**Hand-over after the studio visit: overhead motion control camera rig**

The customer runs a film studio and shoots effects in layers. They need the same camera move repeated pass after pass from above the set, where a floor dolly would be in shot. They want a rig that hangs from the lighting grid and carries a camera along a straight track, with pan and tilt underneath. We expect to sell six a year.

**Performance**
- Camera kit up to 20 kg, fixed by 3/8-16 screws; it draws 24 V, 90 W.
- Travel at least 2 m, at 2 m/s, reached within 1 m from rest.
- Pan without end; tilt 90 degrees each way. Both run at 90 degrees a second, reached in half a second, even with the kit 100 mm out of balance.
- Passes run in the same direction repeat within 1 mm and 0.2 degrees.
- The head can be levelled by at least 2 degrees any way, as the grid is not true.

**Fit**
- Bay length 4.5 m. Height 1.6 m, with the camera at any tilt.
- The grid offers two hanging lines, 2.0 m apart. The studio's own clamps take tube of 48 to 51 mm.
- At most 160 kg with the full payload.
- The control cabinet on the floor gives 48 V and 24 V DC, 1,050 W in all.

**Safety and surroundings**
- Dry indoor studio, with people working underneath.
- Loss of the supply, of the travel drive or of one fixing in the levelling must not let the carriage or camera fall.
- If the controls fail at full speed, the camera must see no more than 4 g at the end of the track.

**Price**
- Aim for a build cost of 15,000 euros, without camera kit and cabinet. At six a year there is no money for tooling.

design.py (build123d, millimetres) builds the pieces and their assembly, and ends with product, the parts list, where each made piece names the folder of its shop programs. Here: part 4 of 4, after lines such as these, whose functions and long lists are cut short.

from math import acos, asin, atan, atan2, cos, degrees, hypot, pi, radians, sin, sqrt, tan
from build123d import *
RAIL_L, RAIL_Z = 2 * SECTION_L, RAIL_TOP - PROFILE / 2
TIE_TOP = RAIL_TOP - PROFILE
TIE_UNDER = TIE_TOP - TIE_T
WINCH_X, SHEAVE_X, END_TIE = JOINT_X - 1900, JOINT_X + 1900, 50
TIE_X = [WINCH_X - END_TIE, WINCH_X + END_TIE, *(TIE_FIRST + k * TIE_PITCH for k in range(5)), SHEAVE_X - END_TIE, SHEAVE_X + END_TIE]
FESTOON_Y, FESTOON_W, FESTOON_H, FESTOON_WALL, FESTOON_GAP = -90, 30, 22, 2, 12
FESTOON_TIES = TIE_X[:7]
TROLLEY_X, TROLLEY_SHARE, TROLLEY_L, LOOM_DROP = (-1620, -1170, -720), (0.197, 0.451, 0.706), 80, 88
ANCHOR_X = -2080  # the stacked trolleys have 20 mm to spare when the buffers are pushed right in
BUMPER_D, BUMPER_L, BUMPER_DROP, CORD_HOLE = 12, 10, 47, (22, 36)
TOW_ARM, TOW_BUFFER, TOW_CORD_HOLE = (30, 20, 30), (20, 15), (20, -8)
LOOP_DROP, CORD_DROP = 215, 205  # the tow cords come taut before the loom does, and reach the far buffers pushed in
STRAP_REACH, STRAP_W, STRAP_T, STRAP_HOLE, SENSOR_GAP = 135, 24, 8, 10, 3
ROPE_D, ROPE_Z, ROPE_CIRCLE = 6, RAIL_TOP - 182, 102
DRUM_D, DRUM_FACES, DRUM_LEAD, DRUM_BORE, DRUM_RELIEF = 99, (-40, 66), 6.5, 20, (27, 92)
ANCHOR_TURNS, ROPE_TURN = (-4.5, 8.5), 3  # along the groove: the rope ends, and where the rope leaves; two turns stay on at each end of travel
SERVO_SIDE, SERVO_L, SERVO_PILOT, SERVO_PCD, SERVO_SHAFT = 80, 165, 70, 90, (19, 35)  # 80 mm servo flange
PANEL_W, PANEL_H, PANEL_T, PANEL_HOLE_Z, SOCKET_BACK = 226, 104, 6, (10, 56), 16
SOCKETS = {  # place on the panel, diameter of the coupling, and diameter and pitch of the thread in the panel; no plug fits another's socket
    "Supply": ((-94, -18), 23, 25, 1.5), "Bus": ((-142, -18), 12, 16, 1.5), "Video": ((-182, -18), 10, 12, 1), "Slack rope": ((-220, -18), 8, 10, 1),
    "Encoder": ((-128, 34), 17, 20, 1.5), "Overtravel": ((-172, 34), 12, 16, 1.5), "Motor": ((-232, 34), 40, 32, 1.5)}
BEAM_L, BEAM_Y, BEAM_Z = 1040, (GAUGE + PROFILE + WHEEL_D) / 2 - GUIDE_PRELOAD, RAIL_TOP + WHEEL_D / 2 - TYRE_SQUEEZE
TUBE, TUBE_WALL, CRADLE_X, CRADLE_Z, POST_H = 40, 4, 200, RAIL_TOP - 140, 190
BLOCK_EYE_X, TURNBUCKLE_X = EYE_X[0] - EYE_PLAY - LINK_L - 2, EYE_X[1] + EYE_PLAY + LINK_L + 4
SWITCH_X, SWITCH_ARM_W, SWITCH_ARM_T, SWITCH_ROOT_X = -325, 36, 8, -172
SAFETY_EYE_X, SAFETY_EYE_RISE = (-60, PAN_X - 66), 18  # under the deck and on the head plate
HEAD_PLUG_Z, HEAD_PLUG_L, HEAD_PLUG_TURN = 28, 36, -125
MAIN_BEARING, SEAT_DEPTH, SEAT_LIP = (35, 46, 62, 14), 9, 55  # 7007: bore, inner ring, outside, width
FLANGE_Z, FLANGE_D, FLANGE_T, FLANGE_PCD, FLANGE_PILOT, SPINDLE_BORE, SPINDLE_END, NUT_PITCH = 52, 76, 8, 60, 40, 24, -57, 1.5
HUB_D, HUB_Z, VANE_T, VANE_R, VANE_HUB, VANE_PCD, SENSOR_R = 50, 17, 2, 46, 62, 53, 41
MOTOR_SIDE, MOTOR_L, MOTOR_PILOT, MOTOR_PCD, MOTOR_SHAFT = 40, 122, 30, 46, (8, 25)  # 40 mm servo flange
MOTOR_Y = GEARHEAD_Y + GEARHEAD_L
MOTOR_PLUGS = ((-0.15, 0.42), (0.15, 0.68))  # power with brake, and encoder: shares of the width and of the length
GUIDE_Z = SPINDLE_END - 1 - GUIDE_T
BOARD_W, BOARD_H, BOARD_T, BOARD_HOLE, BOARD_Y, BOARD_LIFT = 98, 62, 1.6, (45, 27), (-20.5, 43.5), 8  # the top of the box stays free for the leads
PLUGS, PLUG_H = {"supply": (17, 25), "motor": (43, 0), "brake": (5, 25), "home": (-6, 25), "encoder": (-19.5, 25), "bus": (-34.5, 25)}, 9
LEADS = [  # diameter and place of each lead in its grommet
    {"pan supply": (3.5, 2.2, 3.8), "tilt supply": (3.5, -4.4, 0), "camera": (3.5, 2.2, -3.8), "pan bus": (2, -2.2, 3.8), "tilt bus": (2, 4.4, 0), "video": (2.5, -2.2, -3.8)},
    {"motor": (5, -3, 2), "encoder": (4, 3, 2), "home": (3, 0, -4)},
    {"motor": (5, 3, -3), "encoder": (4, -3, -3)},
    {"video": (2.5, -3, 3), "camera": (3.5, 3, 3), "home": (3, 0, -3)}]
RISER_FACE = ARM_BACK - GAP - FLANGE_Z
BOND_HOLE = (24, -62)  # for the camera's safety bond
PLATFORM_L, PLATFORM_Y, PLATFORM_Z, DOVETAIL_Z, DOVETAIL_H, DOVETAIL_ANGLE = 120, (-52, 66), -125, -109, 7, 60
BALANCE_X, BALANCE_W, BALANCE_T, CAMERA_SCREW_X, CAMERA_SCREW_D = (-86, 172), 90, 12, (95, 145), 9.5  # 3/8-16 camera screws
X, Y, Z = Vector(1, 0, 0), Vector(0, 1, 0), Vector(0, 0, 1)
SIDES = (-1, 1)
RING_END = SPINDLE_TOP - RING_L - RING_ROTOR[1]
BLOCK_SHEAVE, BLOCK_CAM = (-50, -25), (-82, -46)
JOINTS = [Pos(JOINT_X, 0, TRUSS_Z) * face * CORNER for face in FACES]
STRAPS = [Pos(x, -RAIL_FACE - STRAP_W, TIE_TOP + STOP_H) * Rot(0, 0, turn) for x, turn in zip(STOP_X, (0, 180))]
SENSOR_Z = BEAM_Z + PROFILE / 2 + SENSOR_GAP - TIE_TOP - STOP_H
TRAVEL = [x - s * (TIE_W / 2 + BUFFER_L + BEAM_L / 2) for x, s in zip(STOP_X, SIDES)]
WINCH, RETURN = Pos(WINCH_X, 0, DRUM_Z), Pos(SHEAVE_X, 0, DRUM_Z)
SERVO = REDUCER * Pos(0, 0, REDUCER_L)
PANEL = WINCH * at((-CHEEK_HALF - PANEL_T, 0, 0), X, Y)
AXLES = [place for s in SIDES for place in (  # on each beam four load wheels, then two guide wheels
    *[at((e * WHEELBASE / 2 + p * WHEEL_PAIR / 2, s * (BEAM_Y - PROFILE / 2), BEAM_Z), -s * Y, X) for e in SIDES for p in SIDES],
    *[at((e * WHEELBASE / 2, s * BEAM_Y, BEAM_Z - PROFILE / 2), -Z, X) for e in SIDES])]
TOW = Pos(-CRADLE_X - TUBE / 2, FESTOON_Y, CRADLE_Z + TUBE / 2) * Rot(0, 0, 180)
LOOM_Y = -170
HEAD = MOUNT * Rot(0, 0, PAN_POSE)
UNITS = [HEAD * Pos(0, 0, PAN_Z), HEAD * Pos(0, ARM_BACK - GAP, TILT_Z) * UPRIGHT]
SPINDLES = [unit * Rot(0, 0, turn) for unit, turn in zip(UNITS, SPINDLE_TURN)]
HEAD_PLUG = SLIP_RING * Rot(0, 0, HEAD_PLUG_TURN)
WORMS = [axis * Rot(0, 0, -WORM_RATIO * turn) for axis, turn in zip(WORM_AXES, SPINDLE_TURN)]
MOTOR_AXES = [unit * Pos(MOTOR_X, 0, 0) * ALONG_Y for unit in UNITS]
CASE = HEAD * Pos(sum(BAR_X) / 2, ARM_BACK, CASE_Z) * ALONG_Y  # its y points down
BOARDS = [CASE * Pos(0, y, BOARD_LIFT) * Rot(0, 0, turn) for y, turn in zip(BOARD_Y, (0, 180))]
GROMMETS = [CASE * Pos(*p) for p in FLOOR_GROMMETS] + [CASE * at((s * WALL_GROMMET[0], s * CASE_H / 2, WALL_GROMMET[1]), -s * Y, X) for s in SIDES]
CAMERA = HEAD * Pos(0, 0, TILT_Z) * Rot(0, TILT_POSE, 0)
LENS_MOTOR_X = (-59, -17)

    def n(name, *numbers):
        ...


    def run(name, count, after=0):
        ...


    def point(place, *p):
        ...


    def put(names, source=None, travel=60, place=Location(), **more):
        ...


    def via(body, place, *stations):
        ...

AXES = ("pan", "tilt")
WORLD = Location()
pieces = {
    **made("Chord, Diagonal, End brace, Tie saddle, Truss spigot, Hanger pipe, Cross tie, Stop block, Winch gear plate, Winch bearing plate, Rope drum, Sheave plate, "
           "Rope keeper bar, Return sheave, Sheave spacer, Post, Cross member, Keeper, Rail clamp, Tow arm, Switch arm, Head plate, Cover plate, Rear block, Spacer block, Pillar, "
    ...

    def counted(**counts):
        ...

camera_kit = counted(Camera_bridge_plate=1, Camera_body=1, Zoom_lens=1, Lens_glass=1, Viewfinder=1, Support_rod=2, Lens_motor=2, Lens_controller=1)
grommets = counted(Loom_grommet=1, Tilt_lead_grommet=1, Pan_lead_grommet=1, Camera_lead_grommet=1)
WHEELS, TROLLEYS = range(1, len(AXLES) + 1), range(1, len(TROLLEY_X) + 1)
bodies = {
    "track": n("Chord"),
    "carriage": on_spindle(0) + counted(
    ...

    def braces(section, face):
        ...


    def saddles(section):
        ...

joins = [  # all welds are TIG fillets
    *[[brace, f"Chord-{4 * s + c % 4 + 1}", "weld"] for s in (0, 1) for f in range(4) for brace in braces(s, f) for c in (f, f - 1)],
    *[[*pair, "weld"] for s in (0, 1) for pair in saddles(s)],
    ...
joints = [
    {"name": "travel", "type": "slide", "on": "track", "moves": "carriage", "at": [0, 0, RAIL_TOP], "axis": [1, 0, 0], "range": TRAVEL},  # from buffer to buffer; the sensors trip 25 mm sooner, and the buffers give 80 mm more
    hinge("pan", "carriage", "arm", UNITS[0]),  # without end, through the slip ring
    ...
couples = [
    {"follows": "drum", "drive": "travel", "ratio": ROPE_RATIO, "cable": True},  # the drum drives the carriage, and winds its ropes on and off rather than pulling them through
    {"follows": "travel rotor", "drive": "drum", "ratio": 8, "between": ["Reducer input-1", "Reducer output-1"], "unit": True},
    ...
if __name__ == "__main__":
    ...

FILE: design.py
    # ============================================================ order of assembly
    def truss_steps(s):
        chord = lambda k: n("Chord", 4 * s + k)
        return {"group": f"section {s + 1}", "steps": [
            put(chord(1)), put(braces(s, 1), Y), put(chord(2), Y), put(braces(s, 0) + braces(s, 2), Z),
            {"group": f"top ladder {s + 1}", "steps": [put(chord(4)), put(braces(s, 3), Y), put(chord(3), Y)]}, put([f"@top ladder {s + 1}"], Z),
            put([saddle for saddle, _ in saddles(s)], -Z)]}  # each pair is welded while screwed to a tie, which serves as its jig

    def rings(name, k):
        return n(f"{name} bearing inner", k) + n(f"{name} bearing outer", k)

    def wheel_steps(k):
        axle = AXLES[k - 1]
        return [{"group": f"wheel set {k}", "steps": [put(n("Skate wheel", k)), put(rings("Wheel", k), -Z, 30, axle), put(n("Wheel spacer", k), Z, 40, axle), put(rings("Wheel", k + 12), Z, 30, axle)]},
                put(n("Wheel standoff", k), Z, 30, axle), put([f"@wheel set {k}"], Z, 60, axle), put(n("Axle screw", k), Z, 70, axle)]

    def beam_steps(b):
        return {"group": f"beam {b + 1}", "steps": [
            put(n("Side beam", b + 1)), put(run("Axle slot nut", 6, 6 * b) + n("Post slot nut", b + 1, b + 3) + run("Rail clamp slot nut", 2) * b, X, BEAM_L),
            *[{"group": "rail clamp set", "steps": [
                put(n("Rail clamp")), put(n("Rail clamp spring"), Z, 80), put(n("Rail clamp lever"), Z, 80), put(n("Rail clamp foot"), path=[[0, 0, -8], [0, -60, 0]])]},
              put(["@rail clamp set"], -Y), put(run("Rail clamp screw", 2), -Y)] * b,  # on the second beam only
            *[step for k in range(6) for step in wheel_steps(6 * b + k + 1)]]}

    def cradle_steps(c):
        ends = ((2 * c - 1, -Y), (2 * c, Y))
        return {"group": f"cradle {c}", "steps": [
            put(n("Cross member", c)), *[put(n("Post", k), out) for k, out in ends], *[put(n("Tow arm"), -X)] * (c == 1), put(run("Tube sleeve", 2, 6 + 2 * c), SIDES[c - 1] * X),
            *[step for k, out in ends for step in (put(n("Tube sleeve", k, k + 4), out), put(n("Keeper", k), -out), put(n("Keeper screw", k), out))],
            put(run("Keeper shoe", 2, 2 * c - 2), -Z, 20), *[put(run(name, 4, 4 * c - 4), -Z, 25) for name in ("Shoe bush", "Shoe screw")]]}

    def unit_steps(u):
        k, unit, axis = u + 1, UNITS[u], AXES[u]
        go = lambda names, source, travel=60: put(names, source, travel, unit)
        return {"group": f"{axis} unit", "steps": [
            put(n("Cover plate", k)), go(rings("Spindle", 2 * u + 1), Z), go(n("Spindle", k), Z, 120), go(n("Spindle sleeve", 2 * u + 1), -Z, 100),
            {"group": f"{axis} wheel", "steps": [put(n("Worm wheel", k)), go(n("Home vane", k), -Z), go(run("Vane screw", 3, 3 * u), -Z)]},
            put(n("Key", k), X, 80, SPINDLES[u]), go([f"@{axis} wheel"], -Z, 100), go(n("Spindle sleeve", 2 * k), -Z),
            {"group": f"{axis} worm set", "steps": [
                put(n("Worm shaft", k)), go(n("Worm", k), -Y, 90), put(n("Worm pin", k), X, 30, WORMS[u]),
                go(rings("Worm", 2 * u + 1), -Y), go(rings("Worm", 2 * k), Y), go(n("Rear block", k), Y), go(n("Front block", k), -Y), go(n("Worm cap", k), -Y)]},
            go([f"@{axis} worm set"], X), go(n("Spacer block", k) + n("Pillar", k), -Z, 90),
            go(run("Block dowel", 3, 6 * u), Z), go(run("Cover screw", 7, 7 * u), Z), go(run("Block dowel", 3, 6 * u + 3), -Z),
            go(n("Arm plate", k), -Z), go(run("Block screw", 7, 7 * u), -Z), go(rings("Spindle", 2 * k), -Z), go(n("Spindle lock nut", k), -Z), go(n("Spindle circlip", k), -Z),
            put(n("Hub screw", k), -X, 14, SPINDLES[u]), go(n("Cap lock screw", k), X, 20),
            go(n("Worm pulley", k), Y, 100), put(n("Worm pulley screw", k), X, 12, WORMS[u]),
            {"group": f"{axis} motor", "steps": [
                put(n("Motor plate", k)), go([f"Gearhead {part}-{k}" for part in ("case", "output", "input")], Y), go(run("Gearhead screw", 4, 4 * u), -Y),
                go(n("Head servo", k) + n("Head servo rotor", k), Y), go(run("Head servo screw", 4, 4 * u), Y, 140), go(n("Motor pulley", k), -Y), go(n("Motor pulley screw", k), Z, 30)]},
            go([f"@{axis} motor"], Z, 70), go(run("Motor foot screw", 2, 2 * u), -Z),
            put(n("Toothed belt", k), in_place="wound"),  # an endless belt, slipped on while the motor is loose
            go(n("Belt guard", k), X, 120), go(run("Guard screw", 2, 2 * u), Y, 20),
            go(n("Home sensor", k), -Z), go(n("Home sensor nut", k), -Z), go(n("Flange dowel", k), Z)]}

    # Narrow end faces limit the tightening: 20 N m on the sheave's nut, and 15 N m on the M8 screws through tube sleeves and wheel standoffs
    order = [  # screws that no nut or set screw locks go in with medium thread lock
        truss_steps(0), put(["@section 1"]), put(run("Truss spigot", 4), X, 100), truss_steps(1), put(["@section 2"], X, 100),
        *[step for k, joint in enumerate(JOINTS) for step in (put(run("Truss bolt", 2, 2 * k), Z, 80, joint), put(run("Truss nut", 2, 2 * k), -Z, 30, joint))],
        put(run("Coupler body", 4), Z), put(run("Coupler cap", 4), -Z, 35), put(run("Coupler screw", 8), -Z, 35),
        put(run("Hanger pipe", 2), Z), put(run("Coupler cap", 4, 4), Z), put(run("Coupler screw", 8, 8), Z),
        {"group": "ladder", "steps": [
            put(n("Rail", 1)), put(n("Rail slot nut", *range(1, 18, 2)), X, RAIL_L), put(run("Cross tie", 9), -Z), put(n("Rail", 2), Z),
            put(n("Rail slot nut", *range(2, 19, 2)), X, RAIL_L), put(run("Rail screw", 18), -Z), put(n("Festoon track"), -Z), put(run("Festoon screw", len(FESTOON_TIES)), -Z),
            put(counted(Festoon_trolley=3, Trolley_bumper=3, Festoon_end_clamp=1), -X, 1600),
            {"group": "winch", "steps": [
                put(n("Winch gear plate")), put(counted(Reducer_case=1, Reducer_output=1, Reducer_input=1), Y), put(run("Reducer screw", 4), -Y),
                put(n("Travel servo") + n("Travel servo rotor"), Y), put(run("Travel servo screw", 4), Y, 190),
                put(run("Rope keeper bar", 3), -Y, 130), put(run("Keeper bar screw", 3, 3), Y),
                {"group": "drum set", "steps": [  # the plate lies on the anvil for its bearing; then a tube through the plate backs the inner ring for the drum
                    put(n("Winch bearing plate")), put(rings("Drum", 1), Y),
                    {"group": "bare drum", "steps": [put(n("Rope drum")), put(n("Rope screw", 1), -Y), put(n("Rope screw", 2), Y)]}, put(["@bare drum"], Y)]},
                put(["@drum set"], -Y, 140), put(run("Keeper bar screw", 3), -Y)]},
            put(["@winch"], -Z, 80), put(run("Cheek screw", 4), Z),
            {"group": "panel", "steps": [put(n("Connector panel")), put([f"{name} socket-1" for name in SOCKETS], -X)]}, put(["@panel"], -X), put(run("Panel screw", 2), -X),
            put(run("Tie shim", 18), Z, 20)]},
        put(["@ladder"], -Z, 100), put(run("Tie screw", 18), -Z, 41),
        {"group": "dolly", "steps": [
            cradle_steps(1), cradle_steps(2),
            put(n("Deck")), put(run("Bearer", 2), Z), put(run("Deck screw", 6), -Z), put(run("Eye bolt", 2), -Z), put(run("Eye nut", 2), Z),
            put(n("Mount riser"), -Z), put(run("Riser screw", 6, 6), Z), put(n("Levelling plate"), -Z), put(run("Riser screw", 6), -Z), put(n("Safety eye", 1), -Z),
            put(["@cradle 1"], -X), put(n("Bearer screw", 1, 2), -X, 80), put(["@cradle 2"], X), put(n("Bearer screw", 3, 4), X, 80),
            *[step for b, s in enumerate(SIDES) for step in (put(n("Post shim", b + 1, b + 3), Z), beam_steps(b), put([f"@beam {b + 1}"], Z, 100), put(n("Post screw", b + 1, b + 3), s * Y))],
            put(n("Switch arm"), -Z), put(n("Slack rope switch") + n("Switch lever"), -X, 80), put(run("Switch screw", 4), -Z), put(n("Tow buffer"), -X), put(n("Loom strap"), in_place="tied")]},
        put(["@dolly"], X, 2400),
        {"group": "return", "steps": [
            put(n("Return sheave")), put(rings("Sheave", 1), Y), put(rings("Sheave", 2), Y), put(n("Sheave spacer", 1), -Y), put(n("Sheave spacer", 2), Y),
            put(n("Sheave plate", 1), -Y), put(n("Sheave plate", 2), Y), put(n("Sheave bolt"), -Y, 150), put(n("Sheave nut"), Y)]},
        put(["@return"], -Z), put(run("Cheek screw", 4, 4), Z),
        put(run("Stop slot nut", 4), -X, 200), put(run("Stop slot nut", 4, 4), X, 200), put(run("Stop block", 4), Z), put(run("Stop foot screw", 4), -Z, 36),
        put(n("Stop side screw", 1, 2, 5, 6), -Y, 80), put(n("Stop side screw", 3, 4, 7, 8), Y, 80),
        put(n("Buffer", 1, 2), X, 160), put(n("Buffer", 3, 4), -X, 160), put(n("Buffer nut", 1, 2), -X, 130), put(n("Buffer nut", 3, 4), X, 130),
        put(run("Sensor strap", 2), Z), put(run("Strap screw", 4), Z), put(run("Overtravel sensor", 2), Z), put(run("Overtravel nut", 2), Z),
        put(counted(Block_shackle=1, Tensioning_block=1, Tensioning_block_axle=2), -Z), put(counted(Turnbuckle_shackle=1, Turnbuckle=1), -Z), put(run("Shackle pin", 2), -Y), put(run("Shackle nut", 2), Y),
        {"group": "head", "steps": [
            unit_steps(0), put(["@pan unit"]), put(run("Hanging bar", 2), -Z), put(run("Bar screw", 6), Z, 90),
            {"group": "leveller", "steps": [put(n("Head plate")), put(run("Levelling stud", 4), -Z, 130), *[put(run(name, 4), Z, 120) for name in ("Stud lock nut", "Levelling nut", "Spherical washer")], put(n("Safety eye", 2), Z)]},
            put(["@leveller"], Z), put(run("Flange screw", 6), Z), put(n("Slip ring stator") + n("Slip ring rotor"), Z, 100), put(run("Slip ring screw", 3), Z), put(n("Lead guide"), -Z), put(run("Guide screw", 2), -Z),
            {"group": "tilt side", "steps": [
                unit_steps(1), put(["@tilt unit"]), put(n("Tilt riser"), -Y, 40, HEAD), put(run("Flange screw", 6, 6), -Y, 40, HEAD),
                *[put(run(f"Tilt stop {name}", 2), -Y, 45, HEAD) for name in ("post", "buffer", "screw")]]},
            put(["@tilt side"], -Z, 240), put(run("Bar screw", 4, 6) + run("Bar bolt", 2), Y, 60, HEAD), put(run("Bar nut", 2), -Y, 20, HEAD),
            {"group": "electronics", "steps": [put(n("Board box")), put(run("Board standoff", 8), -Z, 20, CASE), *[put([grommet], -Z, 20, place) for grommet, place in zip(grommets, GROMMETS)]]},
            put(["@electronics"], Y, 60, HEAD), *[put(run(name, count), Y, 60, HEAD) for name, count in (("Box screw", 4), ("Servo board", 2), ("Board screw", 4), ("Lid post", 4), ("Box lid", 1), ("Lid screw", 4))],
            {"group": "cradle set", "steps": [
                put(n("Platform knee")), put(n("Platform"), Z, 40, CAMERA), put(run("Platform screw", 4), Z, 40, CAMERA), put(n("Balance plate"), X, 160, CAMERA),
                put(n("Dovetail clamp"), -Y, 40, CAMERA), put(run("Clamp screw", 2), -Y, 40, CAMERA), put(run("End stop screw", 2), -Z, 40, CAMERA)]},
            put(["@cradle set"], -Y, 60, HEAD), put(run("Height washer", 4), Y, 40, HEAD), put(run("Height screw", 4), Y, 40, HEAD)]},
        put(["@head"], -Z, 80),
        *[put(n(name, first + k, first + k + 2), path=[[0, 0, lift], [0, 60 * s, 0]]) for name, first, lift in (("Spherical washer", 5, 42), ("Levelling nut", 5, 36), ("Stud stop nut", 1, 15)) for k, s in enumerate(SIDES)],
        put(n("Head plug"), path=[[0, 0, 10], [0, -150, 0]]),
        put(camera_kit, -Y, 200, HEAD), put(run("Camera screw", 2), -Z, 40, CAMERA),  # the crew builds the kit up from separate units; ropes and cables go in before it
    ]

    # ============================================================ rope and cables
    def cable(d, finish, *runs):
        return {"d": d, "finish": finish, "through": [station for stretch in runs for station in stretch]}

    def round_drum(angle, lead=DRUM_LEAD):
        a = radians(angle)
        return (ROPE_CIRCLE / 2 * cos(a), lead * (angle / 360 + ROPE_TURN), -ROPE_CIRCLE / 2 * sin(a)), (-sin(a), lead / (pi * ROPE_CIRCLE), -cos(a))

    def backward(stations):
        return [[body, p, [-c for c in d]] for body, p, d in stations[::-1]]

    BLOCK, DECK = Pos(BLOCK_EYE_X, 0, ROPE_Z), Pos(0, 0, CRADLE_Z)
    FIRST_TURN, LAST_TURN = (round(360 * (turn - ROPE_TURN)) for turn in ANCHOR_TURNS)
    # Pre-stretched Vectran, set to 1100 N: the shorter leg takes up to 94% of the drive's 900 N peak, and keeps 250 N.
    ropes = [  # one winds on as the other winds off; the third is the first one's tail. The ends in the drum and the eye splice are left off
        cable(ROPE_D, "dark grey fabric", via("carriage", BLOCK, ((BLOCK_SHEAVE[0], 0, 0.1), -X)), via("track", WINCH, round_drum(90)),
              via("drum", WINCH, *map(round_drum, range(180, LAST_TURN + 1, 60)))),
        cable(ROPE_D, "dark grey fabric", via("drum", WINCH, *map(round_drum, range(FIRST_TURN, -179, 60))), via("track", WINCH, round_drum(-90)),
              via("track", RETURN, *[round_drum(a, 0) for a in range(-90, 91, 45)]),
              via("carriage", Pos(TURNBUCKLE_X, 0, ROPE_Z), ((190, 0, 0), -X), ((108, -17, 0), -X), ((88.8, 0, 0), Y), ((108, 17, 0), X), ((190, ROPE_D, 0), X))),
        cable(ROPE_D, "dark grey fabric", via("carriage", BLOCK, ((-50, 0, 0.1), X), ((-24.9, 0, -25), -Z), ((-34, 0, -68), (-1, 0, -1)), ((-80, 0, -76), (-1, 0, 0.6)),
                                              ((-122, 0, -24), (-1, 0, 0.8)), ((-160, 0, -30), (-1, 0, -1.2)), ((-222, 0, -105), (-1, 0, -1.2)))),
    ]

    def from_socket(name, aside=0):
        return via("track", PANEL * Pos(*SOCKETS[name][0]), ((aside, 0, SOCKET_BACK), Z))

    def festoon(name, lane):
        """From a socket over the end clamp and the trolleys to the strap on the cradle."""
        hang, aside = Pos(0, FESTOON_Y + lane, TIE_UNDER - LOOM_DROP), SOCKETS[name][0][0] - FESTOON_Y - lane
        stations = from_socket(name) + via("track", hang, ((ANCHOR_X - 39 - lane / 2, aside / 2, 2), (36, -aside * abs(aside) / 36, 0)), ((ANCHOR_X - 9, 0, 0), X), ((ANCHOR_X, 0, 0), X), ((ANCHOR_X + 62, 0, -LOOP_DROP), (0.3, 0, -1)))
        for k, x in zip(TROLLEYS, TROLLEY_X):
            stations += via(f"trolley {k}", hang, ((x - 62, 0, -LOOP_DROP), (0.3, 0, 1)), ((x, 0, 0), X), ((x + 62, 0, -LOOP_DROP), (0.3, 0, -1)) if k < len(TROLLEY_X) else ((x + 62, 0, -62), (0.8, 0, -1)))
        return stations + via("carriage", DECK * Pos(0, lane, 0), ((-590, -105, -118 + lane / 2), (1, -0.2, 0)), ((-548 - lane / 2, -130, -40), (0.25, -0.2, 1)), ((-480, -155, 14), (1, -0.2, 0.15)),
                              ((-CRADLE_X - 26, LOOM_Y, TUBE + 7.5), X), ((-CRADLE_X + 20, LOOM_Y, TUBE + 7.5), X))

    def tow_cord(k):
        """From the end clamp or a trolley to the next trolley, or to the tow arm."""
        body, x = [("track", ANCHOR_X), *zip((f"trolley {t}" for t in TROLLEYS), TROLLEY_X)][k]
        hang = Pos(0, FESTOON_Y + 5, TIE_UNDER - CORD_HOLE[1])
        start = via(body, hang, ((x + CORD_HOLE[0], 0, 0), (1, 0, -1)))
        if k == len(TROLLEY_X):
            return start + via("carriage", TOW, ((220, -5, -125), -X), ((TOW_CORD_HOLE[0], -TOW_ARM[1] / 2 - 1, TOW_CORD_HOLE[1]), (-1, 0, 1)))
        return start + via(body, hang, ((x + 80, 0, -CORD_DROP), (0.3, 0, -1))) + via(f"trolley {k + 1}", hang, ((TROLLEY_X[k] - 80, 0, -CORD_DROP), (0.3, 0, 1)), ((TROLLEY_X[k] - CORD_HOLE[0], 0, 0), (1, 0, 1)))

    def to_head(lane, y, z):
        """From the strap to the plug on the slip ring."""
        return (via("carriage", DECK * Pos(0, lane, 0), ((-125, -162, -2 + lane / 2), (1, 0.2, -0.8)), ((-30, -128, -70 + lane / 2), (1, 0.55, -0.55)))
                + via("carriage", HEAD_PLUG, *[((HEAD_PLUG_L + out, y, HEAD_PLUG_Z + z), -X) for out in (30, 0)]))

    def inward(grommet, lead, out=5):
        return via("arm", GROMMETS[grommet], *[((*LEADS[grommet][lead][1:], z), Z) for z in (-out, 4)])

    def from_ring(lead):
        """From the slip ring's rotor down the guide, and side by side with the others under its foot, into the board box."""
        _, x, y = LEADS[0][lead]
        lane, under = 2.2 * x + y / 2, GUIDE_Z - 3
        return via("arm", UNITS[0], ((x, -y, RING_END), -Z), ((x, -y, under + 13), -Z), ((lane, 14 - y, under), Y), ((lane - 8, 60, under), (-0.3, 1, 0))) + inward(0, lead, 14)

    def over_boards(first, last, d, ease=(4.5, 3.5)):
        """Joins two stretches in the board box by a level one, a bend's radius above the plugs."""
        a, b = ((CASE.inverse() * Pos(*station[1])).position for station in (first[-1], last[0]))
        a.Z = b.Z = BOARD_LIFT + BOARD_T + PLUG_H + 3.2 * d
        along = (b - a).normalized()
        return first + via("arm", CASE, (a + along * ease[0] * d, along), (b - along * ease[1] * d, along)) + last

    def to_plug(board, name):
        return via("arm", BOARDS[board], ((*PLUGS[name], BOARD_T + PLUG_H), -Z))

    def motor_plug(u, k, *beyond):
        x, z = MOTOR_PLUGS[k]
        return via("arm", MOTOR_AXES[u] * Pos(x * MOTOR_SIDE, -0.65 * MOTOR_SIDE, MOTOR_Y), ((0, 0, z * MOTOR_L + 10), Z), *beyond)

    def from_sensor(u):
        return via("arm", UNITS[u], ((0, -SENSOR_R, -HUB_Z - 28), -Z), ((14, -31, -56), (1, 0.8, 0)), ((36, 10, -52), Y))

    def through_tilt(lead, u, socket_y):
        return (backward(inward(3, lead)) + via("arm", UNITS[1], ((u + 6, 60, -82), -Y), ((u, 0, SPINDLE_END), Z))
                + via("cradle", CAMERA, ((u, RISER_FACE, 0), -Y), ((u + 20, 59, 30 - u), (0.55, -0.1, 0.8)), ((60, 67, 30 - 3 * u), (1, 0, -0.3)), ((240, 67, -32 - u), X), ((280 - u, socket_y + 26, -32), -Y), ((254, socket_y, -32), -X)))

    PALE, BLACK = "light grey rubber", "black rubber"
    MOTOR_LEADS = [(k, LEADS[1][plug][0], plug) for k, plug in enumerate(("motor", "encoder"))]
    cables = ropes + [
        *[cable(2, "dark grey fabric", tow_cord(k)) for k in range(len(TROLLEY_X) + 1)],
        cable(4, "stainless steel", via("carriage", DECK * Pos(SAFETY_EYE_X[0], 0, 0), ((0, 0, -25.8), Y), ((4, 14, -48), -Z), ((18, 14, -98), (0.6, 0, -1)), ((48.5, 0, -117), -Y),
                                        ((18, -14, -98), (-0.6, 0, 1)), ((4, -14, -48), Z), ((0, 0, -25.8), Y))),  # safety bond of the head; its snap link is left off
        cable(3, "stainless steel", via("cradle", CAMERA, ((BOND_HOLE[0], RISER_FACE, BOND_HOLE[1]), -Y), ((44, 61, -48), (1, 0, 1)), ((124, 62, 58), (0.5, 0, 1)), ((140, 18, 98), (0, -1, 1.2)),
                                        ((140, 0, 116.6), -Y), ((140, -12.6, 104), -Z), ((144, 0, 91.4), Y))),  # safety bond of the camera, round its handle; its eyes are left off
        cable(8, PALE, festoon("Supply", 8), to_head(8, -4.5, 0)),
        cable(6, PALE, festoon("Bus", 0), to_head(0, 3.5, 4)),
        cable(5, PALE, festoon("Video", -6.5), to_head(-6.5, 4, -4)),
        cable(4, PALE, festoon("Slack rope", -12), via("carriage", DECK, ((34 - CRADLE_X, LOOM_Y + 10, TUBE + 18), Y), ((-CRADLE_X, LOOM_Y + 60, TUBE + 2.2), Y), ((-CRADLE_X, -40, TUBE + 2.2), Y),
                                                       ((-CRADLE_X - 36, 0, TUBE), (-1, 0, -0.3)), ((SWITCH_X + 35, 0, 19), -X))),
        *[cable(d, colour, over_boards(from_ring(f"{axis} {plug}"), to_plug(board, plug), d))
          for board, axis in enumerate(AXES) for d, colour, plug in ((3.5, BLACK, "supply"), (2, PALE, "bus"))],  # each pair drawn as one
        cable(2.5, PALE, over_boards(from_ring("video"), through_tilt("video", -3.5, 0), 3)),
        cable(3.5, BLACK, over_boards(from_ring("camera"), through_tilt("camera", 3.5, -36), 4, (4.5, 6))),
        *[cable(2, "yellow plastic", via("arm", BOARDS[board], ((*PLUGS["motor"], BOARD_T + PLUG_H + 6), (-1, 0.3, 0.3))), to_plug(board, "brake")) for board in (0, 1)],
        *[cable(d, BLACK, over_boards(motor_plug(0, k) + via("arm", UNITS[0], ((-42 + 10 * k, 234 + 32 * k, 26), -X), ((-62 - 6 * k, 212 + 12 * k, 14), (0, -1, -0.7))) + inward(2, plug), to_plug(0, plug), d, (10.5, 3.5)))
          for k, d, plug in MOTOR_LEADS],
        *[cable(d, BLACK, over_boards(motor_plug(1, k, ((0, 0, 0.8 * MOTOR_L), Z), ((12 - 5 * k, 0, MOTOR_L + 6), (0.4, 0, 1))) + inward(1, plug, 12), to_plug(1, plug), d)) for k, d, plug in MOTOR_LEADS],
        cable(3, BLACK, over_boards(from_sensor(0) + via("arm", UNITS[0], ((24, 58, -52), (-0.5, 1, 0))) + inward(1, "home", 60), to_plug(0, "home"), 3)),
        cable(3, BLACK, over_boards(from_sensor(1) + inward(3, "home"), to_plug(1, "home"), 3, (7, 3.5))),
        *[cable(4, BLACK, from_socket("Overtravel", 2.5 * s), via("track", Pos(WINCH_X, -190 + 3 * s, TIE_TOP), ((-4, 0, -18), (0.3, 0, 1)), ((40, 0, 3), X)),
                via("track", WORLD, *[((x, -190 + 3 * s, TIE_TOP + 2.2), X) for x in TIE_X[2:7] if s > 0]),
                via("track", Pos(strap.position), ((-s * STRAP_REACH, 70, -20), Z), ((-s * STRAP_REACH, 30, 50), -Y), ((-s * STRAP_REACH, 0, SENSOR_Z + 27), -Z))) for s, strap in zip(SIDES, STRAPS)],
        *[cable(d, BLACK, via("track", SERVO, ((-x * SERVO_SIDE, 0.65 * SERVO_SIDE, z * SERVO_L - 10), -Z)),
                via("track", WINCH * Pos(-x * SERVO_SIDE, 0, 0), ((0, 100, -85), -Y), ((0, SOCKETS[name][0][0] + 60, -85), -Y), ((0, SOCKETS[name][0][0], -25), Z)), backward(from_socket(name)))
          for d, (x, z), name in zip((15, 6), MOTOR_PLUGS, ("Motor", "Encoder"))],
        *[cable(4, BLACK, via("cradle", CAMERA, ((x, -84, -119), -Z), ((x - 45, -88, drop), -X), ((plug, -56, -122), Y))) for x, drop, plug in zip(LENS_MOTOR_X, (-145, -155), (-116, -140))],
        cable(4, BLACK, via("cradle", CAMERA, ((-164, -56, -122), -Y), ((-186, -78, -95), Z), ((-125, -76, -25), (0.4, 0, 1)), ((-70, -58, 58), X), ((10, -56, 76), X), ((70, -20, 84), (1, 0.3, -0.3)), ((85, -18, 70), (0.3, 0, -1)))),
    ]

    product = {
        "name": "Truss-mounted motion control camera rig",
        "yearly": 6,
        "pieces": pieces, "bodies": bodies, "joins": joins, "joints": joints, "couples": couples,
        "stops": [{"joint": "travel", "at": TRAVEL[0], "between": ["Side beam-1", "Buffer-1"]}, {"joint": "travel", "at": TRAVEL[1], "between": ["Side beam-1", "Buffer-3"]}],
        # Travel: 2.4 N m x 8 x 0.9 on a radius of 51 mm. Pan and tilt: 0.32 N m x 5 x 2 x 19 gives 42 N m running (efficiency 0.69) and 31 creeping (0.51).
        # The worm sets bear 220 MPa at 30 N m and 300 at 55, of the 425 that the bronze allows. They drive back, so that a brake which falls at full speed puts under 70 N m on them.
        "drives": [
            {"joint": "travel", "by": ["Travel servo-1", "Travel servo rotor-1"], "rated": 330, "peak": 900, "speed": 2000, "brake": True},
            *[{"joint": axis, "by": [f"Head servo-{u}", f"Head servo rotor-{u}"], "rated": 30, "peak": 55, "speed": 90, "brake": True} for u, axis in enumerate(AXES, 1)]],
        "tools": [{"on": "Balance plate-1", "at": point(CAMERA, 0, 0, DOVETAIL_Z + BALANCE_T), "payload_kg": 20}],
        # The control cabinet stands on the floor and is left out; it fuses each supply, and its leads plug into the seven sockets of the connector panel.
        # 48 V, 20 A (55 A peak), from the cabinet's servo amplifier: travel motor, by the 70 A socket and the 15 mm cable (4 x 4 mm2, and the 24 V 0.5 A brake pair); its encoder by the 6 mm cable.
        # 24 V from the cabinet, by the 8 mm festoon cable, the head plug and the slip ring, in three pairs with a fuse each: each servo board (5.5 A, 10 A peak), and the camera (4 A).
        # Each servo board makes 12 V for its gates, 5 V for its encoder and 3.3 V for its logic. Its bridge (5.5 A, 10 A peak) and brake output (0.25 A) reach
        # one head servo by a 5 mm cable; an RS-485 port reads the encoder by a 4 mm cable, and an input the home sensor by a 3 mm cable.
        # No two plugs of a board are alike: JST VH of 2 and 3 poles for supply and motor, XH of 2, 3, 4 and 5 for brake, home sensor, bus and encoder.
        # An RS-485 line from the cabinet to each board: the 6 mm festoon cable. Video and lens data: the 5 mm one. Both go through the slip ring, the video on through the tilt spindle.
        # The slack rope switch (4 mm festoon cable), both overtravel sensors and the desk's stop button are in the cabinet's stop chain, of stop category 1:
        # the drives ramp down, after 0.3 s it cuts the 48 V and the boards' 24 V, and all three spring brakes close.
        "cables": cables,
        "order": order,
        "show": [{"move": {"travel": -700, "pan": 50, "tilt": -25}, "seconds": 1.6}, {"move": {"travel": 800, "pan": -20, "tilt": -15}, "seconds": 2},
                 {"move": {"travel": 400, "pan": 110, "tilt": -60}, "seconds": 1.6}, {"move": {"travel": 0, "pan": 0, "tilt": 0}, "seconds": 1.5}],
        "stands": False, "mounted": run("Hanger pipe", 2),  # clamped to the studio's grid, with the studio's safety bonds round the truss
        "tolerances": {
            "Spindle": {"general": "ISO 2768-mK", "features": [{"at": [0, MAIN_BEARING[0] / 2, 0], "size": "h6", "ra": 0.8}]}},
        "carries": [{"on": ["Balance plate-1"], "newtons": 200}],
        "spec": {"grams": 113000, "volts": 48, "watts": 1050},
    }
